**Who and why**
- Flat owners with hard floors, low rugs and pets want floors kept clean daily without effort.
- Product: a self-driving robot vacuum that can also wipe the floor with a damp mop.

**Market**
- 50,000 a year.
- Shop price about €150; factory cost at most €60.

**Size and mass**
- At most 375 mm across, side brushes not counted.
- Passes under furniture 90 mm above the floor.
- At most 3 kg with the mop fitted and dry.

**Cleaning**
- Suction 1,200 Pa.
- Holds at least 0.3 litre of dust and 0.15 litre of water.
- Sweeps at least 40 mm beyond its own outline at the front corners.
- Runs 1.5 hours on a charge at an average 25 W.

**Getting about**
- At least 0.2 m/s.
- Crosses sills and rug edges up to 15 mm without the mop.
- Pushes furniture with no more than 5 N before it notices.
- Stops at stairs, and when it is lifted.

**Must work with our accessories**
- Adapter: 19 V, 0.6 A, barrel plug 5.5 × 2.1 mm.
- Dock: infrared beacon, and two sprung contacts 60 mm apart. Each needs a flat face at least 12 mm square, 9 to 13 mm above the floor.
- Magnetic barrier strip laid on the floor.

**Life at home**
- Hair, grit, fluff and spilled water.
- Somebody will put a foot on it.
- Owners empty the dust, change the filter, clear hair from the main brush and remove the mop without tools. A screwdriver is acceptable for the battery and side brushes.

**Safety**
- IEC 60335-2-2. The enclosure around battery and charger must not feed a flame.

**Open**
- Processes, materials and suppliers.

## Design

Directions: x forward, y left, z up, from the floor between the wheels.

**What the brief turns into**

- At the 3 kg limit the robot weighs 29 N, and each drive wheel carries about 12 N. Carpet drag of a fifth of the weight asks 2.9 N per wheel.
- 1.5 h at 25 W is 37.5 Wh.
- A foot on the lid needs a direct path to the floor.
- €60 must cover five motors, a blower, a battery and the electronics. It rules out dear sensors and cut metal gear trains.

**Staying under the sofa**

1. **No laser turret.** A turret about 20 mm high leaves 70 mm of the 90 mm. The 68 mm wheels, with their cover and the lid, already need 78 mm. A turret also strains the cost aim. Infrared eyes, a bumper and wheel encoders guide the robot instead.
2. **A round body, 336 mm wide.** It can turn on the spot beside a wall. The battery and caster stand in front, the roller lies between the wheels, and the dust bin is behind.
3. **The bin draws out at the rear.** A bin lifted from above needs a large hatch in the lid. The rear drawer leaves the lid whole, and the mop tank hangs beneath it.

**Wheels that reach down**

4. **The gearbox is the swing arm.** A planetary gearmotor on the axle would still need an arm, and costs more. Here the motor lies on the pivot, so its leads hardly move. The arm is 55 mm long and swings 25°, so the wheel drops 55 × sin 25° = 23 mm.
5. **Three spur stages.** 10:50, 12:44 and 13:45 give 63.5:1.
   - Carpet needs 2.9 N × 34 mm = 0.10 N·m; the drive gives 0.2 N·m continuously.
   - A 15 mm edge needs about 12 N × 28 mm = 0.34 N·m; stall gives 0.6 N·m.
   - With 90 % efficiency per stage, the motor delivers 2.2 W of its rated 3 W at 0.2 N·m.
   - Stall puts 0.6 N·m / 18 mm = 33 N on the last teeth. Over 5 mm of module 0.8, with a form factor of 0.33, that is 25 MPa in the nylon pinion; moist nylon yields at about 40 MPa. Tooth fatigue and wear are to be tested.
   - The steel axle runs in two sintered bushes.
6. **A spring weaker than the robot's weight.** Stretched 22.7 mm at 0.69 N/mm, it pulls 15.7 N. At the wheel that is 15.7 × 26 / 55 = 7.4 N, less than the estimated 9 N that a wheel carries without the tank. The body therefore rests on the arms' upper stops.
7. **The foot's path.** Ribs under the lid stand 0.1 mm above the wheel covers. Inside, three ribs bear on each arm. The load passes from lid to cover, arm and wheel.

**Getting dirt into the bin**

8. **Roller.** Bristles reach 1.5 mm below floor level and rubber blades 0.5 mm. A 12:40 belt and a 12:21 gear pair give 5.8:1 and 1,200 rpm. An assumed drag of 1.5 N at 20 mm needs 0.03 N·m; 0.04 is available, and 0.15 at peak. That rating is 5 W at the roller, from an 8 W motor. Sealed ball bearing 6700 carries the driven end.
9. **Side brushes.** Two gear pairs give 26.4:1 and 183 rpm. An assumed 0.25 N of bristle drag at 87 mm needs 0.022 N·m; the drive gives 0.025. The bristles' outer corners sweep a radius of 92 mm, while the tyre meets the floor 102 mm from the brush's axis.
10. **Air.** A bought 15 W brushless blower pulls air from the roller's bay through bin, mesh and pleated filter. Both bin ports seal on soft foam squeezed 0.8 mm. At 5 kPa over about 1,440 mm² that costs 7 N, which the latch holds.

**Water without a pump**

11. A pump adds a motor, a seal and a cable joint, against the cost aim. Four 1.2 mm orifices feed felt plugs that press on the pad. Four magnet pairs hold the tank, and two coned pegs guide it and take the pad's drag.

**Touching, seeing, stopping**

12. **Bumper.** It slides 4 mm on two sleeves. Two sprung arms push it out, with 2 × 1.6 N × 19.4 / 22.4 × cos 33° = 2.3 N at rest and about 2.5 N when fully in. Each arm breaks a light gate at half travel.
13. **Floor sensors.** Four infrared sensors look down, and the front pair leads the caster's roller by 20 mm. A dropped wheel trips a microswitch and stops all drives. Two Hall sensors find the barrier strip, and two infrared receivers behind the bumper's window find the dock's beacon.

**Power and leads**

14. Three 18650 cells of 3.4 Ah hold 36.7 Wh, short of the need even when new. Four of 2.6 Ah hold 37.4 Wh, with nothing to spare for ageing. Four of 3.4 Ah give 14.4 V × 3.4 Ah = 49 Wh, and 39 Wh when worn to 80 %.
15. One main board lies over the pack, with sockets along its edges. Slotted ribs keep sensor leads away from the bumper arms. Bumper and touch-board leads have loops long enough to plug in with the top standing beside the chassis.

**How each family is made**

At 50,000 a year, moulds pay for nearly every shaped plastic part. Walls lean 1°, fine features 0.6°, and most faces where mould halves shut on each other lean 3°.

- Chassis and battery door: injection-moulded flame-retardant PC-ABS. Screw chimneys and pockets are formed from below.
- Top shell and bumper: moulded flame-retardant PC-ABS, painted. Eight radial screw slots centre the shell on the chassis despite unequal shrinkage.
- Wheel and roller housings, covers, tray, switch panel and lower bumper strip: moulded flame-retardant PC-ABS, as they help to close the case. Tank and air duct: moulded ABS.
- Bin and lid: tinted PC, so the dust shows. Like the bumper's window, light guide and top panel, they are of a flame-retardant grade.
- Gears: acetal against nylon, moulded; motor pinions: hobbed brass.
- Tyres and side-brush hubs: TPE moulded over hard cores.
- Roller core and blades: extruded, as their sections are constant.
- Axles, caster stem and caster pin: turned; caster fork and roller: moulded nylon and acetal. Springs: coiled wire. Charging pads: stamped brass. Seals: die-cut foam.
- Bought: motors, blower, battery pack, belt, bearings, switches, jack, filter, bristles, magnets and screws.

**Order of assembly**

1. Fit magnets, charging pads, floor sensors, speaker and caster to the chassis.
2. Build the side-brush gearboxes in place; screw in the finished wheel modules and roller module.
3. Add blower, duct, bumper arms, main board and switch panel; plug in the leads.
4. Slide in the bin.
5. Plug in the two leads of the top, which carries the bumper, and close it with eight screws from below.
6. From below, add lower bumper strip, battery, roller, guard, side brushes and tank.

**Service**

- By hand: bin, filter, roller behind its clipped guard, caster roller and tank.
- By screwdriver: one screw per side brush, two for the battery door.

**Check against the brief**

One change called for below, to the tank, is still missing from the model that follows, and holds up its release.

- Width: met, 336 mm of 375. Height: met, 78 mm under 90.
- Mass: 2.69 kg by estimate; to be weighed.
- Dust: met, 0.3 litre asked. 180 cm² × 23 mm under the filter is 0.41 litre, less about 0.03 for the flap's swing.
- Water: met, 0.15 litre asked. 142 cm² × 12.3 mm up to the filler's underside, less fittings, is about 0.17 litre.
- Side reach: met, about 54 mm against 40.
- Speed: met, 75 rpm on 68 mm wheels is 0.27 m/s against 0.2.
- Run time: met, 49 Wh / 25 W = 1.96 h from a new pack. Worn to 80 %, it still holds 14.4 V × 3.4 Ah × 0.8 = 39 Wh, enough for 1.57 h, but so little above the need that a worn pack must be tested. Cells of 3.4 Ah cost more than those of 2.6 Ah, and at 0.6 A they take at least 5.7 h to charge instead of 4.3 h.
- Suction: to be tested with a loaded filter.
- 15 mm sills: torque suffices, but the belly clears only 11 mm, the roller guard 6.5 mm, the side-brush hubs 5 mm and their screw heads 3.2 mm, so these must slide up over the edge, and grip decides. From rest a wheel needs friction of 28 / 19 = 1.5 there, more than plain rubber gives, so the tread's lugs must hook the edge; to be tested, and if they slip, the tyres need deeper lugs.
- Bumper force: about 2.5 N calculated; sliding friction to be tested.
- Stairs, lifting, barrier strip and dock beacon: sensors provided; to be tested.
- Dock contacts: met. Pads are flat over 14 × 13.6 mm, 60 mm apart and 11 mm above the floor.
- Adapter: the jack fits, 5.5 × 2.1 mm. Charging takes up to 16.8 V × 0.6 A = 10.1 W of the adapter's 11.4 W, so the charger must be at least 89 % efficient; its input current is to be measured.
- Foot load, hair, grit and spills: to be tested.
- Tool-free care: met; a latch holds the bin, clips the roller guard and magnets the tank, and the filter has a pull tab. IEC 60335-2-2: to be tested.
- Flame: flame-retardant PC-ABS encloses the battery. The charger lies open on the main board, where a top shell of ordinary PC-ABS would feed a flame. The top shell and the other mouldings that close the case, bumper, switch panel and bin included, are therefore of flame-retardant grades. These cost more, and paint and grease must be tried on them. Small parts in the case's openings, such as the rocker, the jack and the brushes' acetal and nylon bearings, can still burn; to be tested, and any that feed a flame must change to a flame-retardant material.
- Cost: not costed; parts, moulds and assembly must be priced against the €60 before release. Brushed drive motors, moulded gears, one pinion type for four motors and the pumpless mop serve it.

Not accepted:

- Water keeps seeping while the robot stands with its tank on, and someone can slip in it. The tank needs a valve that lets water out only while the robot drives; as that takes a drive and a seal too, a pump must be weighed against it. Either has to be worked out and tested, must leave room for 0.15 litre of water, and adds cost.

Weak spots, still open:

- The rocker must be on for charging. The buyer has yet to say whether owners can be asked for that.
- Side bristles brush the caster roller and gear housings as they pass. If a life test shows worn bristles or wound hair, the tufts must be shorter.
- Narrow mould shut-offs beside some visible upright edges are steeper than 3° and will wear sooner; the moulds need replaceable inserts there.

design.py (build123d, millimetres) builds the pieces and their assembly, and ends with product, the parts list, where each made piece names the folder of its shop programs. Its other words: bodies: what moves as one, the first standing still; joins: how the copies of a body hold; joints: a tree, each at 0 in the pose drawn; stops: copies that meet at the end of a range; couples: gears, screws, belts and cables; followers: pushed along until they touch; rolls: how it runs on the floor; springs: their two ends; cables: drawn only; order: each copy with the way it comes from, and how far; show: about six seconds of the product at work; along: threaded on before the wire is fixed; bends: pressed aside as the other moves; carries: the load of its use; yearly: how many are made in a year; spec: the ratings, loads, sizes and flows of such a product; drives: what moves each axis. Part 1 of 4:

FILE: design.py
import math
from functools import cache

from build123d import *

# Robot vacuum with mop. x points forward, y to its left; the origin lies on the floor between the wheels.

SIDES = (1, -1)  # left, right
DRAFT, FINE_DRAFT, SHUT_DRAFT = 1, 0.6, 3  # the last where the halves of a mould shut on each other
CORNER = 1  # inside, between walls of 2
ADD, CUT, KEEP = Mode.ADD, Mode.SUBTRACT, Mode.INTERSECT

# Thread-forming screws: pilot, clearance hole, boss
PILOT, CLEAR, BOSS = 2.3, 3.3, 6
SMALL_PILOT, SMALL_CLEAR, SMALL_BOSS = 1.75, 2.5, 4.6
SPIGOT, SPIGOT_H = 4.4, 1.2  # on a boss, to locate what is screwed to it

# Body
BODY_R, TOP, SEAM, FLANK_TOP = 162, 78, 32, 68
BODY_END = -5  # where the flanks stop, behind the bumper
CREASE_R, DECK_UNDER = 152, 74.3
PANEL_R, PANEL_HALF, PANEL_END_R, PANEL_CORNER, PANEL_T = 142, 129, 420, 70, 1.5
KEY_AT, KEY_D, KEY_UNDER = (114, 0), 16, 76.5
LAMPS, LAMP_SIZE = [(92, 37), (92, -37)], (4, 12)
PORT_ANGLE, PORT_W, PORT_TOP, PORT_BACK = -112.5, 50, 59, 155.5  # switch panel on the right flank
ROCKER_AT, JACK_AT = (5, 45), (17.5, 48.5)

# Chassis
WALL, WALL_CORNER, BELLY, BELLY_R, NOSE_R = 3, 1.4, 11, 146, 156
FLOOR, BOSS_TOP = BELLY + WALL, 20
SHELL_SCREWS = [(x, s * y) for s in SIDES for x, y in ((-100, 92), (-76, 120), (-20, 146), (86.5, 113))]
CHIMNEY_TOP, CHIMNEY_BORE, COLLAR_W, SHELL_FLOAT = 45, 7.6, 5.8, 0.5  # float: each way along the radius, as the two mouldings shrink unequally
SEAM_LIPS = [(-86, -9, 1), (-30, -9, -1)]  # from x, to x, side
SKIDS, SKID_FOOT, SKID_END = [s * y for s in SIDES for y in (52, 64)], 7.4, 56
VENTS = [(-56 - 7 * k, s * 98) for s in SIDES for k in range(5)]
BATTERY_X, BATTERY_BAY, BATTERY_TOP, DOOR_SEAT = 78.5, (39, 73), 54.3, 15
DOOR_SCREWS = [(BATTERY_X + s * 24.5, -s * 14) for s in SIDES]
NICHE, NICHE_TOP, PLUG_AT, PLUG_SEAT, PLUG_L = (46.5, 65, -24, 4), 38, (51.5, -4), 40.4, 16  # the pack's plug lies behind the door too
SPEAKER_AT, SPEAKER_D = (54, -75), 20
PAD_X, PAD_Y, PAD_W, PAD_T, PAD_SEAT, PAD_SCREW, PAD_WIRE = 114, 30, 14, 0.4, 15, -5.5, 4.8
CLIFFS = [(143, 14, 1), (145.5, 72, -1), (143, -14, -1), (145.5, -72, 1)]  # radius, bearing, side of the screw; the front pair leads the caster by 20
CLIFF_SIZE, CLIFF_EAR, CLIFF_FOOT, CLIFF_TOP, CLIFF_WINDOW_T = (9, 16), 12.5, 13.1, 21.5, 0.5
HALLS, HALL_SEAT = [(118, s * 73) for s in SIDES], 18.2
BOARD_X, BOARD_HALF, BOARD_Z, BOARD_T, THIN_BOARD_T = (66, 134), 62, 59, 1.6, 1.2
REAR_POSTS, FRONT_POSTS = [(70, s * 44) for s in SIDES], [(115, s * 48) for s in SIDES]
TOUCH_Z, TOUCH_SCREWS = 69.3, [(103, s * 22) for s in SIDES]
BIN_SWITCH_AT, BIN_SWITCH_Z = (-20.2, 66), 30
SWITCH_HOLES, SWITCH_T, SWITCH_PILOT = 6.5, 5.8, 1.5  # a peg in one hole, a screw in the other
SWITCH_HINGE, SWITCH_SWING, BIN_PRESSES = (5.8, -5.3), 16, 11.8  # the lever's hinge, its whole swing, and how far the bin turns it
WIRE_GUIDES = [((132, 54.7), 22.5, 8, 36), ((91.3, 119.4), 232.6, 4, 38.5), ((115, 59), 270, 8, 36.5), ((105, 20), 180, 5.5, 38)]  # slot, bearing and length of its rib, top

# Bumper
BUMPER_R, BUMPER_END, BUMPER_TRAVEL, BUMPER_FOOT, BUMPER_WALL = 168, 3, 4, 33.5, 2.4
LIP_R, LIP_UNDER, LIP_TOP, CHEEK_TOP = 150, 72, 74, 69.3
WINDOW_END, WINDOW_FOOT, WINDOW_TOP, WINDOW_CORNER, BAR_FOOT = 23, 42.5, 67.5, 14, 38.5
ROLL_Z, CROWN, STRIP_FOOT = 69.5, 77.3, 23
PILLAR_R, PILLAR_ANGLES = 161.5, (-78, -48, -15, 15, 48, 78)
TONGUES, SLEEVE_D, SLEEVE_SEAT = [(118, s * 72) for s in SIDES], 8.4, 66
SENSOR_R, SENSOR_SCREWS, SENSOR_Z, BAFFLES = 152.5, (-64, -40, 0, 40), 52, (-19.5, 19.5)
LEVER_Z, LEVER_NOSE, LEVER_PEG, LEVER_FLAG = 39, 33, (20, -6), (0, -23)  # nose: its bearing on the bumper
LEVER_RESTS, LEVER_REST = [(132.2, s * 67.2) for s in SIDES], -1.5  # where an arm stops while the bumper is off
SPRING_POSTS, LEVER_SPRING_Z, LEVER_PEG_D = [(138, s * 7) for s in SIDES], 44.5, 3

# Wheel modules, about the arm's pivot: x forward, y up, z outward from the motor's face
WHEEL_R, WHEEL_W, RIM_R, TREAD_LUGS = 34, 18, 30.5, 24
ARM, ARM_Y, DROP = 55, 92.5, 25
PINION, FIRST, SECOND = (0.5, 10), (0.5, 50), (0.6, 44)  # module, teeth
FIRST_PINION, SECOND_PINION, FINAL = (0.6, 12), (0.8, 13), (0.8, 45)
SHIFT, BACKLASH = 0.3, 0.07  # all gears, their pins and their journals are greased at assembly (PAO with PTFE, safe on ABS, to be tried on PC-ABS V0); the belt stays dry
FIRST_X = -PINION[0] * (PINION[1] + FIRST[1]) / 2
SECOND_X = FIRST_X - SECOND[0] * (FIRST_PINION[1] + SECOND[1]) / 2
FIRST_Z, SECOND_Z, FINAL_Z, ARM_SEAM, LID_TOP, WHEEL_Z = 3, 6.8, 11.3, 17, 19.5, 20.5
ARM_ENDS = (15.3, 21.8)
ARM_SCREWS = [(-20, 20), (-20, -20), (-ARM - 24, 0)]
ARM_PEG, COVER_PEG, PEG_D, PEG_FOOT, SPRING_Z = (0, 26), (-68, 29), 4.6, 4.4, 8
FINGER_R, SWITCH_FINGER, STOP_FINGER, DROP_SWITCH = 19, 30.5, -35, (13.8, 23.5)
STOP_TOP, STOP_BUTTRESS, STOP_WEB = 4.5, 35, 4  # drop stop and its finger: their height, the degrees by which the finger's root trails it, and the web's rise to the wall
COVER_X, COVER_TOP, COVER_IN, COVER_SEAM, COVER_STEP, COVER_OUT = (-93, 24.5), 37.5, -3.5, 20, 23.2, 42
COVER_SCREWS = [(-81.4, 31.4), (19.5, 32.5), (20, -16.5)]
COVER_SPIGOTS = COVER_SCREWS[1:]  # to both sides of the pivot; the far screw has only a clearance hole
REAR_LUG, FRONT_LUG, LUG_T = (-98, 8), (6, 28.5), 3.5  # x, z
RIDE_RIBS = (-7.5, 0, 7.5)  # x from the axle
AXLE = [(3.96, 4, FINAL_Z), (5, FINAL_Z, 16.8), (5.95, 16.8, 25.5), (5, 25.5, 35)]  # diameter, from, to
AXLE_CHAMFER, PINION_W, PINION_BORE = 0.4, 4, 2
PIN_SEAT, SHAFT_KNURL = 1.97, 0.02  # for a 2 mm pin pressed into plastic; what a knurled motor shaft stands over size

# Caster
CASTER_X, CASTER_TRAIL, CASTER_R, WELL_R, WELL_TOP, STEM_SEAT = 124, 5, 10, 18, 29, 36.8
CASTER_PIN_D, CASTER_PIN_L, PIN_END_D, PIN_SHOULDER, PIN_CHAMFER = 3, 22, 2, 7.9, 0.2
STEM_D, STEM_FOOT, STEM_L, STEM_GROOVE, STEM_CHAMFER = 4, 22.5, 17, (3.2, 14.6, 15.25), 0.3

# Side brushes, about the brush's axis: x toward the motor
BRUSH_AT, BRUSH_BEARING = (99, 87), 250
IDLER, IDLER_PINION, BRUSH_GEAR = (0.5, 60), (0.6, 10), (0.6, 44)
IDLER_X = BRUSH_GEAR[0] * (IDLER_PINION[1] + BRUSH_GEAR[1]) / 2
BRUSH_MOTOR_X = IDLER_X + IDLER[0] * (PINION[1] + IDLER[1]) / 2
CASE_Z, CASE_SEAM, CASE_TOP, CASE_EARS = 18, 28.3, 30.3, [(26, 19), (26, -19)]
BRUSH_Z, BRUSH_SQUARE, BRUSH_ARM, BRUSH_SWEEP, BRUSH_POSE = 7, 4.8, 46, 55, 32
TUFT_L = 52

# Roller module, about the roller's axis
ROLLER_X, ROLLER_Z, BAY_R, TRAY_R, BAY_HALF, TRAY_FOOT = 10, 20, 22, 24.1, 66, -11
BRISTLE_R, BLADE_R, ROLLER_POSE = ROLLER_Z + 1.5, ROLLER_Z + 0.5, 45  # both reach below the floor, which bends them
TRAY_EARS, TRAY_PINS = [(a * 29.5, b * 52) for a in SIDES for b in SIDES], 26.2
CLIP_Y, CLIP_W, CLIP_EDGE, CLIP_BITE, FINGER_W = 38, 20, 31, 0.8, 14  # the guard's clips, and the floor's edge that they catch
TONGUE_Y, TONGUE_W, TONGUE_EDGE = 28, 12, -29
THROAT_X, THROAT_HALF, THROAT_Z, GASKET_W, GASKET_T = -24.4, 45, (30.5, 42), 4, 3
ROLLER_GEAR, ROLLER_PINION, PULLEYS, BELT_PITCH = (0.8, 21), (0.8, 12), (12, 40), 2
PULLEY_Y = ROLLER_GEAR[0] * (ROLLER_GEAR[1] + ROLLER_PINION[1]) / 2
ROLLER_MOTOR_AT, GEARCASE_TOP = (12, 38), 15.5
PLATE_SCREWS = [(-18.3, 14), (19.5, 12), (-4, 41)]
CORE_Y, CORE_L, DRIVE_SQUARE, SHAFT_FLAT, GUARD_LIP_H = -59.5, 117, 4.6, 0.85, 9
FAN_AT, FAN_Z, FAN_H, FAN_EARS, MOUNT_Z, DUCT_SEAT = (22, 20), 44.7, 18, 38, 53.4, 64.4
DUCT_X, DUCT_HALF, OUTLET_HALF, OUTLET_Z = -22, 34, 29, (56, 64.5)

# Bin and mop
BIN_R, BIN_WING, BIN_FOOT, BIN_RIM, BIN_TOP = 161.1, 129.5, 26.1, 67.7, 69.7
BIN_FRONT, BIN_HALF, BIN_WALL, BAY_FLOOR, BIN_TRAVEL, OVERTRAVEL = -26, 78, 2, 26, 150, 0.7
GRIP_X, GRIP_HALF, GRIP_FOOT = -153, 20, 18
LATCH_X, LATCH_HALF, LATCH_FOOT, LATCH_TRAVEL, LATCH_WINDOW = -153.9, 27, 41, 3, (24, 44, 63)
CHAMBER_X, SHELF_Z, FILTER_X, FILTER_SIZE, FLAP_AT, LID_SNAP = -147, 51, -92, (56, 110, 8), (-29.6, 49.7), -70
SEAL, SEAL_T, SEAL_GAP, LEAD_IN, MESH_T = 3, 2, 2.25, 0.6, 0.3  # the foam's width and thickness, and the room that it is squeezed into
FILTER_Z = SHELF_Z + 2 + MESH_T
TANK_FRONT, TANK_HALF, TANK_R, TANK_FOOT, TANK_RIM = -29, 76.5, 136, 4.2, 21
MAGNETS, MAGNET_SIZE = [(x, s * 60) for x in (-45, -105) for s in SIDES], (8, 1.5)
TANK_PEGS, TANK_PEG_D = [(-75, s * 60) for s in SIDES], 8  # lead the tank onto its magnets and take the mop's drag
FILLER_AT, PLUG_TAB, PLUG_ANCHOR = (-110, 0), 20, (0, 32)
WICKS, WICK_D, WICK_T, WICK_FOOT, ORIFICE = [(-58, y) for y in (-45, -15, 15, 45)], 8, 4, 2.7, 1.2


# ---------------------------------------------------------------- Sketches and features
def polar(radius, angle):
    return radius * math.cos(math.radians(angle)), radius * math.sin(math.radians(angle))


def lean(height, draft=DRAFT):
    return height * math.tan(math.radians(draft))


def rect(x0, x1, y0, y1, radius=0):
    with BuildSketch() as sketch:
        with Locations(((x0 + x1) / 2, (y0 + y1) / 2)):
            RectangleRounded(abs(x1 - x0), abs(y1 - y0), radius) if radius else Rectangle(abs(x1 - x0), abs(y1 - y0))
    return sketch.sketch


def oblong(length, width, at=(0, 0), radius=0):
    return rect(at[0] - length / 2, at[0] + length / 2, at[1] - width / 2, at[1] + width / 2, radius)


def discs(diameter, *centres):
    with BuildSketch() as sketch:
        with Locations(*(centres or [(0, 0)])):
            Circle(diameter / 2)
    return sketch.sketch


def outline(*points):
    """A closed outline. A pair of points is an arc through the first to the second."""
    edges, last = [], points[0]
    for corner in (*points[1:], points[0]):
        if isinstance(corner[0], tuple):
            edges.append(Edge.make_three_point_arc(last, *corner))
            corner = corner[1]
        elif math.dist(corner, last) > 1e-6:
            edges.append(Edge.make_line(last, corner))
        last = corner
    with BuildSketch() as sketch:
        add(Face(Wire(edges)))
    return sketch.sketch


def hull(*circles):
    """The taut outline round circles (x, y, radius), given anticlockwise."""
    ways = [math.degrees(math.atan2(b[1] - a[1], b[0] - a[0]) - math.acos((a[2] - b[2]) / math.dist(a[:2], b[:2]))) for a, b in zip(circles, circles[1:] + circles[:1])]
    points = []
    for (x, y, radius), come, go in zip(circles, ways[-1:] + ways, ways):
        first, middle, last = [(x + u, y + v) for u, v in (polar(radius, come + (go - come) % 360 * share) for share in (0, 0.5, 1))]
        points += [first, (middle, last)]
    return outline(*points)


def hexagon(across_flats):
    return outline(*[polar(across_flats / math.sqrt(3), 60 * k) for k in range(6)])


def teeth(module, count, shift):
    """Involute teeth of 20 degrees. A pinion (shift above 0) turns a tooth to -x, a wheel a gap to +x."""
    pitch, pressure = module * count / 2, math.radians(20)
    radii = (pitch - module * (1.25 - shift), pitch + module * shift, pitch + module * (1 + shift))
    involute = lambda angle: math.tan(angle) - angle
    thickness = module * (math.pi / 2 + 2 * shift * math.tan(pressure)) - BACKLASH
    half = lambda r: math.degrees(thickness / 2 / pitch + involute(pressure) - involute(math.acos(min(pitch * math.cos(pressure) / r, 1))))
    points = []
    for k in range(count):
        middle = 360 * k / count + (180 if shift > 0 else 180 / count)
        rise, fall = [polar(r, middle - half(r)) for r in radii], [polar(r, middle + half(r)) for r in radii[::-1]]
        points += [rise[0], (rise[1], rise[2]), fall[0], (fall[1], fall[2])]
    return outline(*points)


def pulley_radius(count):
    return count * BELT_PITCH / 2 / math.pi - 0.254  # 2GT belt: the pitch line lies 0.254 above the tips


def pulley_teeth(count):
    radius = pulley_radius(count)
    return discs(2 * radius) - discs(1.15, *[polar(radius - 0.18, 360 * k / count) for k in range(count)])


def slab(sketch, z0, z1, mode=ADD):
    """Extrudes a sketch from z0 to z1."""
    return extrude(Pos(0, 0, z0) * sketch, z1 - z0, dir=(0, 0, 1), mode=mode)


def drawn(sketch, z0, z1, mode=ADD, draft=DRAFT, radius=0):
    """Extrudes a sketch from z0 to z1, narrowing by the mould's draft. A radius rounds the far end."""
    solid = extrude(sketch, abs(z1 - z0), dir=(0, 0, 1), taper=draft, mode=Mode.PRIVATE)
    if radius:
        solid = solid.fillet(radius, level_edges(solid, abs(z1 - z0)))
    return add(Pos(0, 0, z0) * (solid if z1 > z0 else solid.mirror(Plane.XY)), mode=mode)


def level_edges(part, z):
    return ShapeList(edge for edge in part.edges() if all(abs((edge @ t).Z - z) < 0.001 for t in (0, 0.5, 1)))


def edges_near(part, *points):
    """The edge that passes nearest to each point."""
    boxes = [(edge, edge.bounding_box(optimal=False)) for edge in part.edges()]
    return [min((edge for edge, box in boxes if all(a - 2 < v < b + 2 for a, v, b in zip(box.min, at, box.max))), key=lambda edge: edge.distance_to(at)) for at in points]


def rooted(sketch, z0, z1, floor, root, draft=DRAFT, radius=0):
    """A drawn wall or boss with a fillet round its root, where it rises from the floor."""
    with BuildPart() as wall:
        drawn(sketch, z0, z1, draft=draft, radius=radius)
        slab(offset(sketch, root + 0.2, kind=Kind.INTERSECTION, mode=Mode.PRIVATE), floor - 0.5, floor)
        ledge = wall.faces().filter_by(Axis.Z).filter_by_position(Axis.Z, floor - 0.01, floor + 0.01)[0]
        fillet(ledge.inner_wires()[0].edges(), root)
    return add(wall.part)


def posts(diameter, centres, z0, z1, mode=ADD, draft=FINE_DRAFT):
    """Round bosses or cored holes from z0 to z1, narrowing by the mould's draft."""
    with Locations(*[Pos(x, y, z0) * Rot(180 * (z1 < z0), 0, 0) for x, y in centres]):
        Cone(diameter / 2, diameter / 2 - lean(abs(z1 - z0), draft), abs(z1 - z0), align=(Align.CENTER, Align.CENTER, Align.MIN), mode=mode)


def turned(*points, mode=ADD):
    """Revolves an outline of (radius, z) about z."""
    return revolve(Plane.XZ * outline(*points), Axis.Z, mode=mode)


def across(sketch, y0, y1, mode=ADD):
    """Extrudes a sketch of (x, z) from y0 to y1."""
    return extrude(Pos(0, y0, 0) * (Plane.XZ * sketch), y1 - y0, dir=(0, 1, 0), mode=mode)


def along(sketch, x0, x1, mode=ADD):
    """Extrudes a sketch of (y, z) from x0 to x1."""
    return extrude(Pos(x0, 0, 0) * (Plane.YZ * sketch), x1 - x0, dir=(1, 0, 0), mode=mode)


def flat(sketch, thickness):
    with BuildPart() as part:
        slab(sketch, 0, thickness)
    return part.part


def barb_outline(at, other, diameter, below=0):
    """The barb's outline, or that of its window so far below it."""
    away, grow = math.degrees(math.atan2(at[1] - other[1], at[0] - other[0])), lean(below, SHUT_DRAFT)
    back = grow if diameter >= PEG_D else lean(below, FINE_DRAFT)  # a slender peg keeps its section
    return Pos(*at) * Rot(0, 0, away) * rect(diameter / 2 - 0.5 - back, diameter / 2 + 1.2 + grow, -0.4 * diameter - grow, 0.4 * diameter + grow)


def spring_peg(at, other, diameter, hook, z0):
    """A peg from z0 for a spring that pulls toward the other peg at the height hook. A barb on its far side keeps the hook on."""
    posts(diameter, [at], z0, hook + 2.3)
    slab(barb_outline(at, other, diameter), hook + 0.8, hook + 2.3)


def barb_core(at, other, diameter, hook, z0):
    """The window through which the mould reaches up to the barb."""
    height = hook + 0.8 - z0
    with BuildPart() as core:
        loft([Pos(0, 0, z0) * barb_outline(at, other, diameter, height), Pos(0, 0, hook + 0.8) * barb_outline(at, other, diameter)], ruled=True)
    return core.part


def mirrored(piece):
    with BuildPart() as part:
        add(piece.mirror(Plane.XZ))
    return part.part


CENTRE = [(0, 0)]
OVER = Rot(180, 0, 0)


# ---------------------------------------------------------------- Where the modules stand
def arm_place(side, x=0, y=0, z=0):
    return Pos(ARM, side * ARM_Y, WHEEL_R) * Rot(-90 * side, 0, 0) * Pos(x, -side * y, z)


def brush_place(side, x=0, y=0, z=0):
    return Pos(BRUSH_AT[0], side * BRUSH_AT[1], 0) * Rot(0, 0, side * BRUSH_BEARING) * Pos(x, y, z)


def roller_place(x=0, y=0, z=0):
    return Pos(ROLLER_X, -BAY_HALF, ROLLER_Z) * Rot(90, 0, 0) * Pos(x, y, z)


def cliff_place(radius, bearing, ear):
    return Pos(*polar(radius, bearing)) * Rot(0, 0, bearing + 90 - 90 * ear)


def plan(place):
    return place.position.X, place.position.Y


PORT_PLACE = Plane((0, 0, 0), x_dir=(*polar(1, PORT_ANGLE + 90), 0), z_dir=(*polar(1, PORT_ANGLE), 0)).location * Pos(0, 0, PORT_BACK)
DUCT_PLACE = Pos(DUCT_X, FAN_AT[1], 0) * Plane.YZ.location
CLIFF_SCREWS = [plan(cliff_place(*cliff) * Pos(0, CLIFF_EAR)) for cliff in CLIFFS]
CASE_SCREWS = [plan(brush_place(s, *ear)) for s in SIDES for ear in CASE_EARS]
MODULE_SCREWS = [plan(arm_place(s, x, 0, z)) for s in SIDES for x, z in (REAR_LUG, FRONT_LUG)]
TRAY_SCREWS = [(ROLLER_X + x, y) for x, y in TRAY_EARS]
PAD_SCREWS = [(PAD_X + PAD_SCREW, s * PAD_Y) for s in SIDES]
PAD_WIRES = [(x, y + PAD_WIRE) for x, y in PAD_SCREWS]
BIN_SWITCH_SCREW, BIN_SWITCH_PEG = [(BIN_SWITCH_AT[0], BIN_SWITCH_AT[1] + s * SWITCH_HOLES / 2) for s in SIDES]
DROP_SWITCH_SCREW, DROP_SWITCH_PEG = [(DROP_SWITCH[0] + s * SWITCH_HOLES / 2, DROP_SWITCH[1]) for s in SIDES]
PILLARS = [polar(PILLAR_R, angle) for angle in PILLAR_ANGLES]
SENSOR_POSTS = [polar(SENSOR_R, angle) for angle in SENSOR_SCREWS]
FAN_POSTS = [(FAN_AT[0], FAN_AT[1] + s * FAN_EARS) for s in SIDES]
ARM_HOOK, COVER_HOOK = (ARM_PEG, COVER_PEG, PEG_D, SPRING_Z), (COVER_PEG, ARM_PEG, PEG_D, SPRING_Z)
POST_HOOKS = [(post, (x + LEVER_PEG[0], y + s * LEVER_PEG[1]), LEVER_PEG_D, LEVER_SPRING_Z) for s, post, (x, y) in zip(SIDES, SPRING_POSTS, FRONT_POSTS)]
LEVER_HOOK = (LEVER_PEG, tuple(a - b for a, b in zip(SPRING_POSTS[0], FRONT_POSTS[0])), LEVER_PEG_D, LEVER_SPRING_Z - LEVER_Z)


# ---------------------------------------------------------------- Chassis
@cache
def chassis_form(inset):
    """The bowl, filled: round behind, set back in front for the bumper's travel, with a pod at each side cliff sensor."""
    with BuildPart() as bounds:
        drawn(rect(-200, BODY_END - inset, -200, 200), SEAM, 0)
        posts(2 * (NOSE_R - inset), [(-BUMPER_TRAVEL, 0)], SEAM, 0, draft=DRAFT)
    with BuildPart() as form:
        turned((0, BELLY + inset), (BELLY_R - 0.4 * inset, BELLY + inset), (BODY_R - 1.5 - 0.9 * inset, 25.5 + 0.5 * inset), (BODY_R - inset, SEAM), (0, SEAM))
        add(bounds.part, mode=KEEP)
        if inset == WALL:  # inside, where the bowl rises from the floor and the nose's wall from the bowl
            fillet(level_edges(form.part, FLOOR), WALL)
            fillet([edge for edge in form.edges() if edge.length > 50 and edge.geom_type == GeomType.BSPLINE], WALL)
        for cliff in CLIFFS[1::2]:
            drawn(cliff_place(*cliff) * oblong(16 - 2 * inset, 26 - 2 * inset, radius=6 - inset), 24, BELLY - 1.5 + inset, draft=2)
        if not inset:
            add(skids())
    return form.part


def skids():
    """Ramps that lead a sill's edge from the belly down under the roller guard"""
    start = ROLLER_X + TRAY_PINS
    with BuildPart() as ramps:
        for y in SKIDS:
            drawn(rect(start, SKID_END + 3, y - 1.1, y + 1.1), BELLY + 0.5, SKID_FOOT)
        across(outline((start, SKID_FOOT), (SKID_END, BELLY), (SKID_END, FLOOR), (start, FLOOR)), -BAY_HALF, BAY_HALF, KEEP)
    return ramps.part


def tank_pegs(grow):
    """Short pegs with long cones, which find their cups from 3 mm aside"""
    radius, roof = TANK_PEG_D / 2 + grow, BAY_FLOOR - WALL
    with BuildPart() as peg:
        turned((0, roof + 0.5), (radius, roof + 0.5), (radius - 0.1, roof - 1.5 - grow / 3), (1 + 0.7 * grow, roof - 7 - grow), (0, roof - 7 - grow))
    return [Pos(*at) * peg.part for at in TANK_PEGS]


def niche_outline(grow):
    x0, x1, y0, y1 = NICHE
    return rect(x0 - grow, x1 + grow, y0 - grow, y1 + grow, 2 + grow)


def door_outline(grow):
    return [oblong(BATTERY_BAY[0] + 6 + 2 * grow, BATTERY_BAY[1] + 6 + 2 * grow, (BATTERY_X, 0), 3 + grow), niche_outline(2.5 + grow), discs(9 + 2 * grow, *DOOR_SCREWS)]


@cache
def chassis_pockets(grow):
    """What is sunk into the underside: tank recess, battery bay with its niche, caster well, screw chimneys and the charging pads' pockets"""
    def sunk(sketch, top, floor, draft, radius):
        return rooted(sketch, 9, top, floor, WALL_CORNER, draft, radius) if grow else drawn(sketch, 9, top, draft=draft, radius=radius)

    roof = WALL_CORNER + 0.8 * grow
    with BuildPart() as pockets:
        sunk(rect(-200, BIN_FRONT - 0.5 + grow, -BIN_HALF - grow, BIN_HALF + grow, 4 + grow), BAY_FLOOR - WALL + grow, FLOOR, DRAFT, 0 if grow else roof)
        for part in door_outline(0.9 * grow):
            drawn(part, 9, DOOR_SEAT + grow)
        sunk(oblong(BATTERY_BAY[0] + 1.8 * grow, BATTERY_BAY[1] + 1.8 * grow, (BATTERY_X, 0), 2 + grow), BATTERY_TOP + 0.8 * grow, DOOR_SEAT + WALL, FINE_DRAFT, roof)
        sunk(niche_outline(0.9 * grow), NICHE_TOP + 0.8 * grow, DOOR_SEAT + WALL, FINE_DRAFT, roof)
        sunk(discs(2 * WELL_R + 1.8 * grow, (CASTER_X, 0)), WELL_TOP + grow, FLOOR, DRAFT, roof)
        for at in SHELL_SCREWS:
            sunk(discs(CHIMNEY_BORE + 1.4 * grow, at), CHIMNEY_TOP - WALL + grow, FLOOR, FINE_DRAFT, 0)
        for s in SIDES:
            drawn(oblong(11 + 1.6 * grow, PAD_W + 0.8 + 1.6 * grow, (PAD_X - 5, s * PAD_Y), 0.5 + grow), 9, PAD_SEAT + PAD_T + 0.8 * grow)
        if not grow:
            slab(Sketch() + [rect(PAD_X, PAD_X + PAD_W + 0.3, s * (PAD_Y - PAD_W / 2 - 0.2), s * (PAD_Y + PAD_W / 2 + 0.2)) for s in SIDES], 9, BELLY + PAD_T)  # a pad's face lies on the floor's full wall
            add(tank_pegs(0), mode=CUT)
    return pockets.part


@cache
def chassis_corings():
    """Holes from below: they hollow the tall posts, take the pads' screws, seat the magnets and form the barbs of the spring pegs"""
    with BuildPart() as corings:
        posts(3.4, REAR_POSTS, 9, 44)
        posts(4.6, FRONT_POSTS, 9, LEVER_Z - 2.5)
        posts(2.4, [BIN_SWITCH_SCREW], 9, BIN_SWITCH_Z - 8.2)
        posts(SMALL_PILOT + 0.06, PAD_SCREWS, PAD_SEAT, PAD_SEAT + 6)
        slab(discs(MAGNET_SIZE[0] + 0.1, *MAGNETS), BAY_FLOOR - WALL - 1, BAY_FLOOR - WALL + MAGNET_SIZE[1])
        add([barb_core(*hook, WELL_TOP - WALL_CORNER - 0.1) for hook in POST_HOOKS])
    return corings.part


def shell_slot(at, width):
    """A slot along the body's radius. Eight of them centre the top shell, however it shrinks"""
    return Pos(*at) * Rot(0, 0, math.degrees(math.atan2(at[1], at[0]))) * hull((-SHELL_FLOAT, 0, width / 2), (SHELL_FLOAT, 0, width / 2))


def make_chassis():
    root = FLOOR - 0.5
    with BuildPart() as inside:
        add(chassis_form(0.5))
        slab(discs(400), SEAM, TOP)
    with BuildPart() as standing:
        for u in (-1, 1):  # ribs behind the switch panel
            drawn(Rot(0, 0, PORT_ANGLE) * rect(PORT_BACK - 6, PORT_BACK + 0.1, u * 25.6, u * 27.8), 12, PORT_TOP - 3, draft=FINE_DRAFT)
        posts(SMALL_BOSS + 0.4, CLIFF_SCREWS, 12, BOSS_TOP)
        for place in CLIFF_PLACES:  # collars round the cliff sensors
            drawn(place * oblong(CLIFF_SIZE[0] + 3.4, CLIFF_SIZE[1] + 5, radius=3), 12, FLOOR + 2)
        for s in SIDES:  # the wheel's cover stands here
            drawn(rect(30, ARM - 12.2, s * 125, s * (ARM_Y + COVER_OUT + 0.3)), FLOOR + 2, FLOOR, CUT)
        for s, (x, y) in zip(SIDES, LEVER_RESTS):  # rests of the bumper arms, and slotted ribs that keep the leads clear of arms and screws
            drawn(hull((x, y, 1.78), (x + 2, y - s, 1.5)), 12, LEVER_Z + 3, draft=FINE_DRAFT)
            for (u, v), bearing, length, top in WIRE_GUIDES:
                place = Pos(u, s * v) * Rot(0, 0, s * bearing)
                drawn(place * rect(-3.1, length, -1, 1), 12, top, draft=FINE_DRAFT)
                drawn(place * oblong(2.8, 2.2), top, top - 5, CUT)
        add(chassis_pockets(WALL))
        add(inside.part, mode=KEEP)
    with BuildPart() as lips:  # inside the flanks they line the seam up
        for x0, x1, s in SEAM_LIPS:
            drawn(rect(x0, x1, s * 100, s * 200), SEAM - 4, SEAM + 2)
        turned((BODY_R - 3.8, SEAM - 4), (BODY_R - 2.3, SEAM - 4), (BODY_R - 2.3, SEAM), (BODY_R - 2.7, SEAM + 1.8), (BODY_R - 3.7, SEAM + 1.8), mode=KEEP)
    with BuildPart() as collars:  # funnel the bosses of the top shell onto their chimneys
        posts(10, SHELL_SCREWS, CHIMNEY_TOP, CHIMNEY_TOP + 3, draft=DRAFT)
        for at in SHELL_SCREWS:
            drawn(shell_slot(at, COLLAR_W + 0.1), CHIMNEY_TOP + 3, CHIMNEY_TOP, CUT)
            drawn(shell_slot(at, COLLAR_W + 2), CHIMNEY_TOP + 3, CHIMNEY_TOP + 1, CUT, 30)
    with BuildPart() as holes:  # openings in the floor, and pilots
        openings = rect(ROLLER_X - TRAY_PINS, ROLLER_X + TRAY_PINS, -BAY_HALF - 2.6, BAY_HALF + 2.6) + rect(ROLLER_X - 15, ROLLER_X + 15, -84.5, 0, 2) + rect(ROLLER_X - 10, ROLLER_X + 10, 0, 84.5, 2)
        for s in SIDES:
            openings += rect(-36, 41, s * (ARM_Y - 1), s * (ARM_Y + 40), 2) + rect(-20, 52, s * (ARM_Y - 1), s * (ARM_Y + 22), 2)
            openings += discs(10.4, plan(brush_place(s)))
            openings += rect(0, ROLLER_X + CLIP_EDGE, s * (CLIP_Y - CLIP_W / 2 - 0.3), s * (CLIP_Y + CLIP_W / 2 + 0.3)) + oblong(23, FINGER_W, (ROLLER_X + CLIP_EDGE, s * CLIP_Y), 4)
            openings += rect(ROLLER_X + TONGUE_EDGE, 0, s * (TONGUE_Y - TONGUE_W / 2 - 0.4), s * (TONGUE_Y + TONGUE_W / 2 + 0.4))
        openings += [oblong(3, 22, vent, 1.4) for vent in VENTS]
        openings += [oblong(2.6, length, (SPEAKER_AT[0] + s * x, SPEAKER_AT[1]), 1.2) for s in SIDES for x, length in ((2, 15.5), (6, 10))]
        slab(openings, 9, FLOOR)
        slab(oblong(6, 10, PLUG_AT), NICHE_TOP, PLUG_SEAT)
        for place in CLIFF_PLACES:
            drawn(place * oblong(CLIFF_SIZE[0] + 0.2, CLIFF_SIZE[1] + 0.2, radius=2.1), CLIFF_TOP, 9)
        slab(rect(-200, -TANK_R - 3, -GRIP_HALF - 2, GRIP_HALF + 2, 4), BAY_FLOOR - WALL, BAY_FLOOR)  # for the fingers, at the bin's grip
        posts(2.6, PAD_WIRES, BOSS_TOP, PAD_SEAT)
        posts(TANK_PEG_D - 3.6, TANK_PEGS, BAY_FLOOR, BAY_FLOOR - 6, draft=8)
        posts(STEM_D + 0.35, [(CASTER_X, 0)], STEM_SEAT, WELL_TOP)
        slab(Sketch() + [shell_slot(at, CLEAR) for at in SHELL_SCREWS], CHIMNEY_TOP - WALL, CHIMNEY_TOP)
        posts(PILOT, CASE_SCREWS + TRAY_SCREWS, BOSS_TOP, BELLY + 1.2)
        posts(PILOT, MODULE_SCREWS, BOSS_TOP + SPIGOT_H, BELLY + 2)
        posts(PILOT, REAR_POSTS, BOARD_Z, 46)
        posts(PILOT, FRONT_POSTS, BOARD_Z, LEVER_Z)
        posts(SMALL_PILOT, CLIFF_SCREWS, BOSS_TOP, 13.8)
        posts(SMALL_PILOT, HALLS, HALL_SEAT, BELLY + 1.2)
        posts(SMALL_PILOT + 0.13, DOOR_SCREWS, DOOR_SEAT + 7, DOOR_SEAT)
    with BuildPart() as chassis:
        add(chassis_form(0))
        add(chassis_form(WALL), mode=CUT)
        drawn(rect(-200, -80, -BIN_WING - 0.7, BIN_WING + 0.7), SEAM, BAY_FLOOR, CUT)  # sill under the bin
        add([standing.part, lips.part, collars.part])
        # Bin bay: guide walls and stops
        for s in SIDES:
            drawn(rect(-132, BIN_FRONT - 6, s * (BIN_HALF - 0.3), s * (BIN_HALF + 2.4)), BAY_FLOOR - 0.5, 54)
            drawn(rect(BIN_FRONT - 0.72 + OVERTRAVEL, BIN_FRONT + 2.2, s * 58, s * 64), BAY_FLOOR - 0.5, 29.5)
        fillet(edges_near(chassis.part, *[(FILTER_X, s * (BIN_HALF - 0.3), BAY_FLOOR) for s in SIDES]), WALL_CORNER)
        # Bosses, posts and pegs
        posts(BOSS, CASE_SCREWS + MODULE_SCREWS + TRAY_SCREWS, root, BOSS_TOP)
        posts(SPIGOT, MODULE_SCREWS, BOSS_TOP, BOSS_TOP + SPIGOT_H)
        posts(SMALL_BOSS, PAD_SCREWS, PAD_SEAT + 1, PAD_SEAT + 7.2)
        posts(SMALL_BOSS, HALLS, root, HALL_SEAT)
        for place in HALL_PLACES:  # a rib under the board's socket takes the push of its plug, and its ears keep the board from turning
            drawn(Pos(0, 0, -HALL_SEAT) * place * oblong(15, 1.8, (0, HALL_BOARD[3] - 0.5)), root, HALL_SEAT + THIN_BOARD_T)
            slab(place * oblong(2 * HALL_BOARD[1] + 0.2, 3, (0, HALL_BOARD[3])), 0, THIN_BOARD_T, CUT)
        posts(SMALL_BOSS, DOOR_SCREWS, DOOR_SEAT + 1, DOOR_SEAT + 7)
        for s, (x, y) in zip(SIDES, DOOR_SCREWS):  # tied to the battery bay
            drawn(rect(x, BATTERY_X + s * BATTERY_BAY[0] / 2, y - 1.9, y + 1.9), DOOR_SEAT + 1, DOOR_SEAT + 7, draft=FINE_DRAFT)
        posts(6.6, REAR_POSTS, root, BOARD_Z)
        for x, y in REAR_POSTS:  # webs to the battery bay
            drawn(rect(x - 2.2, x + 2.2, math.copysign(BATTERY_BAY[1] / 2, y), y), root, BATTERY_TOP + 2, draft=FINE_DRAFT)
        posts(8.6, FRONT_POSTS, root, LEVER_Z)
        posts(5.8, FRONT_POSTS, LEVER_Z, BOARD_Z)
        posts(9, [(CASTER_X, 0)], WELL_TOP + 1, STEM_SEAT)
        for s, (x, y), hook in zip(SIDES, SPRING_POSTS, POST_HOOKS):  # each on a gusset that ends under the coil
            drawn(hull((x, y, 1.7), (x, y + s * 4, 1.3)), WELL_TOP + 1, LEVER_SPRING_Z - 2.3, draft=FINE_DRAFT)
            spring_peg(*hook, LEVER_SPRING_Z - 2.3)
        posts(SMALL_BOSS, [BIN_SWITCH_SCREW], root, BIN_SWITCH_Z)
        for (x, y), top in ((BIN_SWITCH_SCREW, BAY_FLOOR - 0.5), (BIN_SWITCH_PEG, BIN_SWITCH_Z)):  # webs to the tank's recess
            drawn(rect(x - 4.3, x + 1.6, y - 1.2, y + 1.2), root, top, draft=FINE_DRAFT)
        posts(1.9, [BIN_SWITCH_PEG], BIN_SWITCH_Z, BIN_SWITCH_Z + 3)
        posts(SWITCH_PILOT, [BIN_SWITCH_SCREW], BIN_SWITCH_Z, BIN_SWITCH_Z - 7, CUT)
        slab(discs(SPEAKER_D + 3.2, SPEAKER_AT) - discs(SPEAKER_D + 0.2, SPEAKER_AT), root, FLOOR + 2.5)
        add(chassis_pockets(0), mode=CUT)
        add(chassis_corings(), mode=CUT)
        add(holes.part, mode=CUT)
    return chassis.part


def make_battery_door():
    plate, lobe, ears = door_outline(-0.4)
    with BuildPart() as door:
        slab(Pos(-BATTERY_X, 0) * (plate + lobe + ears - discs(SMALL_CLEAR, *DOOR_SCREWS)), 0, 2)
        slab(oblong(14, 2.5, (0, 33), 1), 0, 1, CUT)  # nail grip
    return door.part


@cache
def make_charging_pad():
    rise, inner, outer = PAD_SEAT - BELLY, PAD_T, 2 * PAD_T
    with BuildPart() as pad:
        with BuildSketch(Plane.XZ) as strip:
            Polygon((PAD_W, 0), (PAD_W, PAD_T), (0, PAD_T), (0, rise + PAD_T), (-10, rise + PAD_T), (-10, rise), (-PAD_T, rise), (-PAD_T, 0), align=None)
            for corners, radius in (([(0, PAD_T), (-PAD_T, rise)], inner), ([(0, rise + PAD_T), (-PAD_T, 0)], outer)):
                fillet([v for v in strip.vertices() if any(math.dist((v.X, v.Y), c) < 0.01 for c in corners)], radius)
        extrude(amount=PAD_W / 2, both=True)
        slab(discs(SMALL_CLEAR, (PAD_SCREW, 0)) + discs(1.2, (PAD_SCREW, PAD_WIRE)), 1, 10, CUT)  # screw, wire
    return pad.part


def make_cliff_housing():
    with BuildPart() as housing:
        drawn(oblong(*CLIFF_SIZE, radius=2), CLIFF_TOP, CLIFF_FOOT)
        slab(hull((0, 4, 3.5), (0, CLIFF_EAR, 3.5)), BOSS_TOP, CLIFF_TOP)
        for s in SIDES:  # one cell for the emitter, one for the detector, with a black wall between them
            drawn(rect(-3.3, 3.3, s * 0.5, s * 6.8, 0.8), CLIFF_TOP, CLIFF_FOOT, CUT)
        slab(discs(SMALL_CLEAR, (0, CLIFF_EAR)), BOSS_TOP, CLIFF_TOP, CUT)
    return housing.part


def make_cliff_window():
    return flat(oblong(CLIFF_SIZE[0] - 0.4, CLIFF_SIZE[1] - 0.4, radius=1.8), CLIFF_WINDOW_T)


# ---------------------------------------------------------------- Top shell
def panel_outline(grow=0):
    with BuildSketch() as sketch:
        Circle(PANEL_R + grow)
        for s in SIDES:
            with Locations((s * (PANEL_HALF - PANEL_END_R), 0)):
                Circle(PANEL_END_R + grow, mode=KEEP)
        fillet([v for v in sketch.vertices() if abs(v.Y) > 1], PANEL_CORNER + grow)
    return sketch.sketch


def lens_outline(grow):
    return discs(KEY_D + 2 * grow, KEY_AT) + [oblong(LAMP_SIZE[0] + 2 * grow, LAMP_SIZE[1] + 2 * grow, lamp, 1.8 + grow) for lamp in LAMPS]


@cache
def shell_form():
    """The top shell, filled down to the seam: crowned deck, crease and rolled rim; in front it ends at the crease."""
    crown = [(0, SEAM), (0, TOP), (PANEL_R + 1, TOP), ((CREASE_R - 5.5, TOP - 0.2), (CREASE_R - 2, TOP - 0.9))]
    with BuildPart() as rear:
        turned(*crown, (CREASE_R, TOP - 1.8), (CREASE_R + 1.5, TOP - 1.5), ((BODY_R - 2.9, 73.9), (BODY_R - 0.6, FLANK_TOP)), (BODY_R, SEAM))
        drawn(rect(-200, BODY_END, -200, 200), SEAM, TOP + 1, KEEP, FINE_DRAFT)
    with BuildPart() as cheeks:  # walls behind the gaps at the bumper's ends
        posts(2 * CREASE_R + 6.6, CENTRE, SEAM, DECK_UNDER)
        drawn(rect(-20, BUMPER_END, -200, 200), SEAM, TOP, KEEP, SHUT_DRAFT)
        slab(rect(BUMPER_END - BUMPER_TRAVEL - 0.2, 20, -200, 200), CHEEK_TOP, TOP, CUT)
    with BuildPart() as form:
        turned(*crown, (CREASE_R - 1, TOP - 2), (CREASE_R - 0.97, DECK_UNDER), (CREASE_R - 0.97 + lean(DECK_UNDER - SEAM, SHUT_DRAFT), SEAM))
        add(rear.part)
        add(cheeks.part)
        slab(panel_outline(0.2), TOP - PANEL_T, TOP + 1, CUT)
    return form.part


def shell_mouths():
    """Outline and top of the bin bay's mouth and of the switch panel's."""
    return [(rect(-200, -80, -BIN_WING - 1, BIN_WING + 1), BIN_TOP + 0.3), (Rot(0, 0, PORT_ANGLE) * rect(150, 170, -PORT_W / 2 - 0.6, PORT_W / 2 + 0.6), PORT_TOP + 0.2)]


def make_top_shell():
    root, rest = DECK_UNDER + 0.5, BOARD_Z + BOARD_T + 2.7
    with BuildPart() as room:
        turned((0, SEAM), (0, DECK_UNDER), (CREASE_R + 1.2, DECK_UNDER), ((BODY_R - 4.5, 72.3), (BODY_R - 2.8, FLANK_TOP)), (BODY_R - 2.2, SEAM))
        drawn(rect(-200, BODY_END - 2.6, -200, 200), SEAM, TOP, KEEP, FINE_DRAFT)
        turned((0, SEAM), (0, DECK_UNDER), (CREASE_R - 4, DECK_UNDER), (CREASE_R - 4, LIP_UNDER), (CREASE_R + 0.5, LIP_UNDER), (CREASE_R + 1.3, SEAM))
    with BuildPart() as shell:
        add(shell_form())
        add(room.part, mode=CUT)
        slab(rect(BUMPER_END - BUMPER_TRAVEL - 0.2, 200, -200, 200), CHEEK_TOP, DECK_UNDER, CUT)  # the bumper's lip slides under the deck, and clears the cheeks when its ends sag
        for mouth, top in shell_mouths():
            drawn(mouth, SEAM, top, CUT)
        # Catch and rails for the bin, ribs and bosses
        drawn(rect(LATCH_X - 5.2, LATCH_X - 2.5, -9, 9), DECK_UNDER - 0.2, BIN_TOP + 0.3)
        for s in SIDES:
            drawn(oblong(110, 1.4, (-85, s * 66)), root, BIN_TOP + 0.3)
            for x, reach in ((-110, 104), (-55, 140)):
                drawn(rect(x - 0.7, x + 0.7, s * 66, s * reach), root, BIN_TOP + 1)
            for x in RIDE_RIBS:  # a foot on the deck bears straight on the wheel covers
                drawn(rect(x - 0.7, x + 0.7, s * (ARM_Y - 6), s * (ARM_Y + COVER_OUT)), root, WHEEL_R + COVER_TOP + 0.1)
        for x, width in ((-110, 132), (-55, 132), (50, 170), (81, 226)):
            drawn(oblong(1.4, width, (x, 0)), root, LIP_UNDER - 0.5)
        posts(BOSS, SHELL_SCREWS, root, CHIMNEY_TOP)
        posts(5.6, TONGUES, root, SLEEVE_SEAT)
        posts(SMALL_BOSS, TOUCH_SCREWS, root, TOUCH_Z + THIN_BOARD_T)
        posts(5, FRONT_POSTS, root, rest)  # under a foot the deck's front rests on the board's screws
        posts(PILOT, FRONT_POSTS, rest, DECK_UNDER, CUT)
        posts(PILOT + 0.05, SHELL_SCREWS, CHIMNEY_TOP, CHIMNEY_TOP + 23, CUT)
        posts(PILOT, TONGUES, SLEEVE_SEAT, root + 0.5, CUT)
        posts(SMALL_PILOT, TOUCH_SCREWS, TOUCH_Z + THIN_BOARD_T, TOP, CUT)
        slab(lens_outline(0.2), DECK_UNDER, TOP, CUT)
    return shell.part


def make_top_panel():
    return flat(panel_outline() - lens_outline(0.15), PANEL_T)


def make_light_guide():
    """The round touch key and the two lamps, on one plate between deck and touch board."""
    under = DECK_UNDER - 1.5
    with BuildPart() as guide:
        slab(hull((*LAMPS[1], 7.5), (*KEY_AT, 12), (*LAMPS[0], 7.5)) + discs(12, *TOUCH_SCREWS), under, DECK_UNDER)
        drawn(lens_outline(0), DECK_UNDER, TOP)
        slab(discs(7.4, *TOUCH_SCREWS), TOUCH_Z + THIN_BOARD_T, under)
        posts(KEY_D - 3, [KEY_AT], under, KEY_UNDER, CUT, DRAFT)
        posts(SMALL_BOSS + 0.3, TOUCH_SCREWS, DECK_UNDER, TOUCH_Z + THIN_BOARD_T, CUT)
    return guide.part


def make_switch_panel():
    """Drawn with z outward from its flat back; y is the height above the floor."""
    face = BODY_R - 0.5 - PORT_BACK
    with BuildPart() as panel:
        drawn(rect(-PORT_W / 2, PORT_W / 2, SEAM + 0.05, PORT_TOP, 1.5), 0, face + 1)
        across(discs(2 * (BODY_R - 0.5), (0, -PORT_BACK)), 0, TOP, KEEP)
        slab(rect(-PORT_W / 2 - 2.5, PORT_W / 2 + 2.5, SEAM + 0.05, PORT_TOP + 2, 1), 0, 1.3)
        drawn(rect(-2.5, PORT_W / 2 - 1.5, 36, PORT_TOP - 2, 1), face + 1, 1.5, CUT)
        drawn(rect(-PORT_W / 2 + 2, -4.3, SEAM + 2, PORT_TOP - 2, 1), 0, 2.3, CUT)
        slab(oblong(9, 13.2, ROCKER_AT) + discs(8.2, JACK_AT), 0, 2, CUT)  # 13 x 9 rocker cut-out, M8 barrel jack
    return panel.part


# ---------------------------------------------------------------- Bumper
def bumper_radius(z):
    return BUMPER_R - lean(z - BUMPER_FOOT, 0.7)


@cache
def bumper_form():
    with BuildPart() as form:
        turned((0, BUMPER_FOOT), (BUMPER_R, BUMPER_FOOT), (bumper_radius(ROLL_Z), ROLL_Z), ((BUMPER_R - 3, CROWN - 2.3), (BUMPER_R - 9, CROWN)), ((156.9, CROWN - 1), (155.5, LIP_TOP)), (0, LIP_TOP))
        drawn(rect(BUMPER_END, 200, -200, 200), BUMPER_FOOT, TOP, KEEP, FINE_DRAFT)
    return form.part


def window_outline(grow):
    foot, top, end, corner = WINDOW_FOOT - grow, WINDOW_TOP + grow, WINDOW_END - grow, WINDOW_CORNER
    return outline((end, foot), (200, foot), (200, top), (end + 0.3 + corner, top), ((end + 0.3 + 0.3 * corner, top - 0.29 * corner), (end + 0.3, top - corner)))


@cache
def bumper_room():
    with BuildPart() as room:
        turned((0, BUMPER_FOOT), (BUMPER_R - BUMPER_WALL, BUMPER_FOOT), (bumper_radius(ROLL_Z) - BUMPER_WALL, ROLL_Z), ((BUMPER_R - 4.7, CROWN - 4), (BUMPER_R - 8.8, CROWN - 2.4)), (157, LIP_UNDER), (0, LIP_UNDER))
    return room.part


def make_bumper():
    with BuildPart() as ribs:  # tie the pillars and the tongues to the wall, and back the window
        for angle in PILLAR_ANGLES:
            drawn(Rot(0, 0, angle) * rect(PILLAR_R, BUMPER_R, -1.1, 1.1), CROWN, BAR_FOOT, draft=FINE_DRAFT)
        for x, y in TONGUES:
            for s in SIDES:
                drawn(rect(x, BUMPER_R, y + s * 7, y + s * 9), CROWN, WINDOW_TOP + 0.2, draft=FINE_DRAFT)
        for angle in BAFFLES:  # each dock receiver sees only its own side
            drawn(Rot(0, 0, angle) * rect(LIP_R + 1, BUMPER_R, -0.8, 0.8), CROWN, SENSOR_Z + BOARD_T + 2, draft=FINE_DRAFT)
        add(bumper_room(), mode=KEEP)
    with BuildPart() as bumper:
        add(bumper_form())
        add(bumper_room(), mode=CUT)
        tongues = [hull((x - 4, y, 9.2), (x + 22, y, 9.2)) for x, y in TONGUES]
        slots = [hull((x, y, SLEEVE_D / 2 + 0.15), (x + BUMPER_TRAVEL - 0.3, y, SLEEVE_D / 2 + 0.15)) for x, y in ((x + 0.15, y) for x, y in TONGUES)]
        slab(discs(2 * LIP_R) - tongues - discs(8, *SENSOR_POSTS) + slots, LIP_UNDER - 1, LIP_TOP + 1, CUT)
        drawn(rect(WINDOW_END - 0.3, 200, -200, 200), BUMPER_FOOT, BAR_FOOT, CUT)  # room for the lower strip
        across(window_outline(0), -200, 200, CUT)
        # Pillars for the lower strip and the sensor board
        posts(5, PILLARS, CROWN - 2, BAR_FOOT)
        add(ribs.part)
        posts(SMALL_BOSS + 0.2, SENSOR_POSTS, LIP_UNDER + 0.5, SENSOR_Z + BOARD_T)
        posts(SMALL_PILOT, PILLARS, BAR_FOOT, BAR_FOOT + 16, CUT)
        posts(SMALL_PILOT, SENSOR_POSTS, SENSOR_Z + BOARD_T, SENSOR_Z + 17, CUT)
    return bumper.part


def make_bumper_window():
    with BuildPart() as window:
        turned(*[(bumper_radius(z) - depth, z) for z, depth in ((BAR_FOOT, 0), (TOP, 0), (TOP, BUMPER_WALL), (BAR_FOOT, BUMPER_WALL))])
        across(window_outline(-0.05), -200, 200, KEEP)
    return window.part

@cache
def strip_form():
    with BuildPart() as bead:  # the cushion that meets a wall first
        turned((0, BAR_FOOT - 6), (BUMPER_R - 0.5, BAR_FOOT - 6), ((BUMPER_R + 2.4, BAR_FOOT - 4.4), (BUMPER_R + 3.5, BAR_FOOT - 1.5)), (BUMPER_R + 3.5, BAR_FOOT), (0, BAR_FOOT))
        posts(2 * BUMPER_R - 14, [(11.5, 0)], BAR_FOOT, 20, KEEP, DRAFT)
    with BuildPart() as form:
        turned((0, STRIP_FOOT), (BUMPER_R - 4.5, STRIP_FOOT), (BUMPER_R - 0.3, STRIP_FOOT + 5.5), (BUMPER_R - 0.1, BAR_FOOT), (0, BAR_FOOT))
        add(bead.part)
        drawn(rect(BUMPER_END, 200, -200, 200), BAR_FOOT, 0, KEEP)
        posts(4.8, PILLARS, 20, BAR_FOOT - 2, CUT)
    return form.part


@cache
def strip_room():
    with BuildPart() as room:
        turned((0, 20), (NOSE_R + 0.6, 20), (NOSE_R + 0.6, STRIP_FOOT + 2), (BUMPER_R - 5.4, STRIP_FOOT + 2), (BUMPER_R - 2.3, STRIP_FOOT + 6.2), (BUMPER_R - 2.1, BAR_FOOT), (0, BAR_FOOT))
        fillet(edges_near(room.part, (0, BUMPER_R - 5.4, STRIP_FOOT + 2)), 2 * CORNER)
        slab(discs(2 * NOSE_R + 5, (-BUMPER_TRAVEL / 2, 0)), 20, STRIP_FOOT + 2)  # room to rock when it is struck at one side
        posts(7.6, PILLARS, STRIP_FOOT + 1, BAR_FOOT, CUT)
        for angle in PILLAR_ANGLES:
            drawn(Rot(0, 0, angle) * rect(PILLAR_R, BUMPER_R, -3.4, 3.4), STRIP_FOOT + 1, BAR_FOOT, CUT)
    return room.part


def make_lower_strip():
    with BuildPart() as strip:
        add(strip_form())
        add(strip_room(), mode=CUT)
        drawn(rect(-10, WINDOW_END + 0.1, -200, 200), BAR_FOOT, BUMPER_FOOT - 0.1, CUT)  # under the bumper's ends
        slab(discs(SMALL_CLEAR, *PILLARS), BAR_FOOT - 2, BAR_FOOT, CUT)
    return strip.part


@cache
def make_bumper_sleeve():
    with BuildPart() as sleeve:
        posts(SLEEVE_D, CENTRE, LIP_UNDER - 0.2, DECK_UNDER - 0.05)
        slab(discs(13), LIP_UNDER - 1.7, LIP_UNDER - 0.2)
        posts(SLEEVE_D, CENTRE, LIP_UNDER - 1.7, SLEEVE_SEAT - 1.5)
        posts(5.8, CENTRE, DECK_UNDER, SLEEVE_SEAT, CUT)
        slab(discs(CLEAR), 0, TOP, CUT)
    return sleeve.part


NOSE_AT = tuple(a - b for a, b in zip(polar(bumper_radius(LEVER_Z + 3) - BUMPER_WALL - 3, LEVER_NOSE), FRONT_POSTS[0]))


@cache
def make_bumper_arm_left():
    """The nose bears on the bumper, the spring pulls at the peg and the flag swings into a light gate"""
    with BuildPart() as arm:
        slab(hull((0, 0, 5.5), (*NOSE_AT, 3)) + hull((0, 0, 5), (*LEVER_PEG, 2.2)) + hull((0, 0, 5), (*LEVER_FLAG, 3.6)), 0, 3)
        posts(9, CENTRE, 3, BOARD_Z - LEVER_Z - 0.3)
        posts(5.9, [NOSE_AT], 3, 5.5, draft=35)  # the bumper, coming down, pushes the arm off its rest
        spring_peg(*LEVER_HOOK, 3)
        add(barb_core(*LEVER_HOOK, 0), mode=CUT)
        drawn(Pos(*LEVER_FLAG) * rect(-2.2, 3.1, -0.9, 0.9), 3, 15)  # breaks the beam at half the bumper's travel
        posts(6.05, CENTRE, 0, BOARD_Z - LEVER_Z, CUT)
    return arm.part


def make_bumper_arm_right():
    return mirrored(make_bumper_arm_left())


# ---------------------------------------------------------------- Wheel modules
def arm_outline(inset=0):
    return hull((0, 0, ARM_ENDS[0] - inset), (-ARM, 0, ARM_ENDS[1] - inset))


MOTOR_SCREWS = [(0, 8.5), (0, -8.5)]  # 17 apart, as on 370 and 500 size motors


@cache
def make_gear_housing_right():
    """The gearbox is the swing arm. Its motor sleeve is the inner pivot."""
    with BuildPart() as housing:
        drawn(arm_outline(), 0, ARM_SEAM)
        posts(SMALL_BOSS + 0.6, ARM_SCREWS, 0, ARM_SEAM)
        for x, y in ARM_SCREWS[:2]:
            drawn(rect(x - 2, x + 2, y * 0.8, y), 0, ARM_SEAM)
        drawn(Pos(*ARM_SCREWS[2]) * rect(0, 4, -2.3, 2.3), 0, ARM_SEAM, draft=FINE_DRAFT)
        drawn(hull((ARM_PEG[0] - 1, 12, 5), (ARM_PEG[0] - 1.8, ARM_PEG[1], 4.3)), 0, PEG_FOOT)
        spring_peg(*ARM_HOOK, PEG_FOOT)
        add(barb_core(*ARM_HOOK, 0), mode=CUT)
        drawn(hull((*polar(14, SWITCH_FINGER), 2), (*polar(FINGER_R, SWITCH_FINGER), 2)), 0, 6)
        drawn(hull((*polar(9, STOP_FINGER - STOP_BUTTRESS), 6), (*polar(FINGER_R, STOP_FINGER), 2)), 0, STOP_TOP)  # a buttress, for the blow of a wheel that snaps out
        posts(29, CENTRE, 0, -7)
        fillet(edges_near(housing.part, (-14.5, 0, 0)), 0.6)
        drawn(discs(24.7), -7, 0, CUT, FINE_DRAFT, 0.7)  # within the rounded edge of the motor's can
        drawn(arm_outline(2), ARM_SEAM, 2, CUT, radius=CORNER)
        posts(5, [(FIRST_X, 0)], 2, FIRST_Z - 0.2)
        rooted(discs(5, (SECOND_X, 0)), 2, SECOND_Z - 0.2, 2, 0.7, FINE_DRAFT)
        rooted(discs(10.6, (-ARM, 0)), 2, FINAL_Z - 0.2, 2, CORNER, FINE_DRAFT)
        slab(discs(PIN_SEAT, (FIRST_X, 0)), 1, FIRST_Z, CUT)
        slab(discs(PIN_SEAT, (SECOND_X, 0)), 2, SECOND_Z, CUT)
        slab(discs(6.96, (-ARM, 0)), FINAL_Z - 4.2, FINAL_Z, CUT)  # ISO 2795 bush 4 x 7 x 4
        posts(5.6, [(-ARM, 0)], FINAL_Z - 4.2, 2, CUT)
        slab(discs(6.6) + discs(2.3, *MOTOR_SCREWS), 0, 2, CUT)
        posts(SMALL_PILOT, ARM_SCREWS, ARM_SEAM, 2, CUT)
    return housing.part
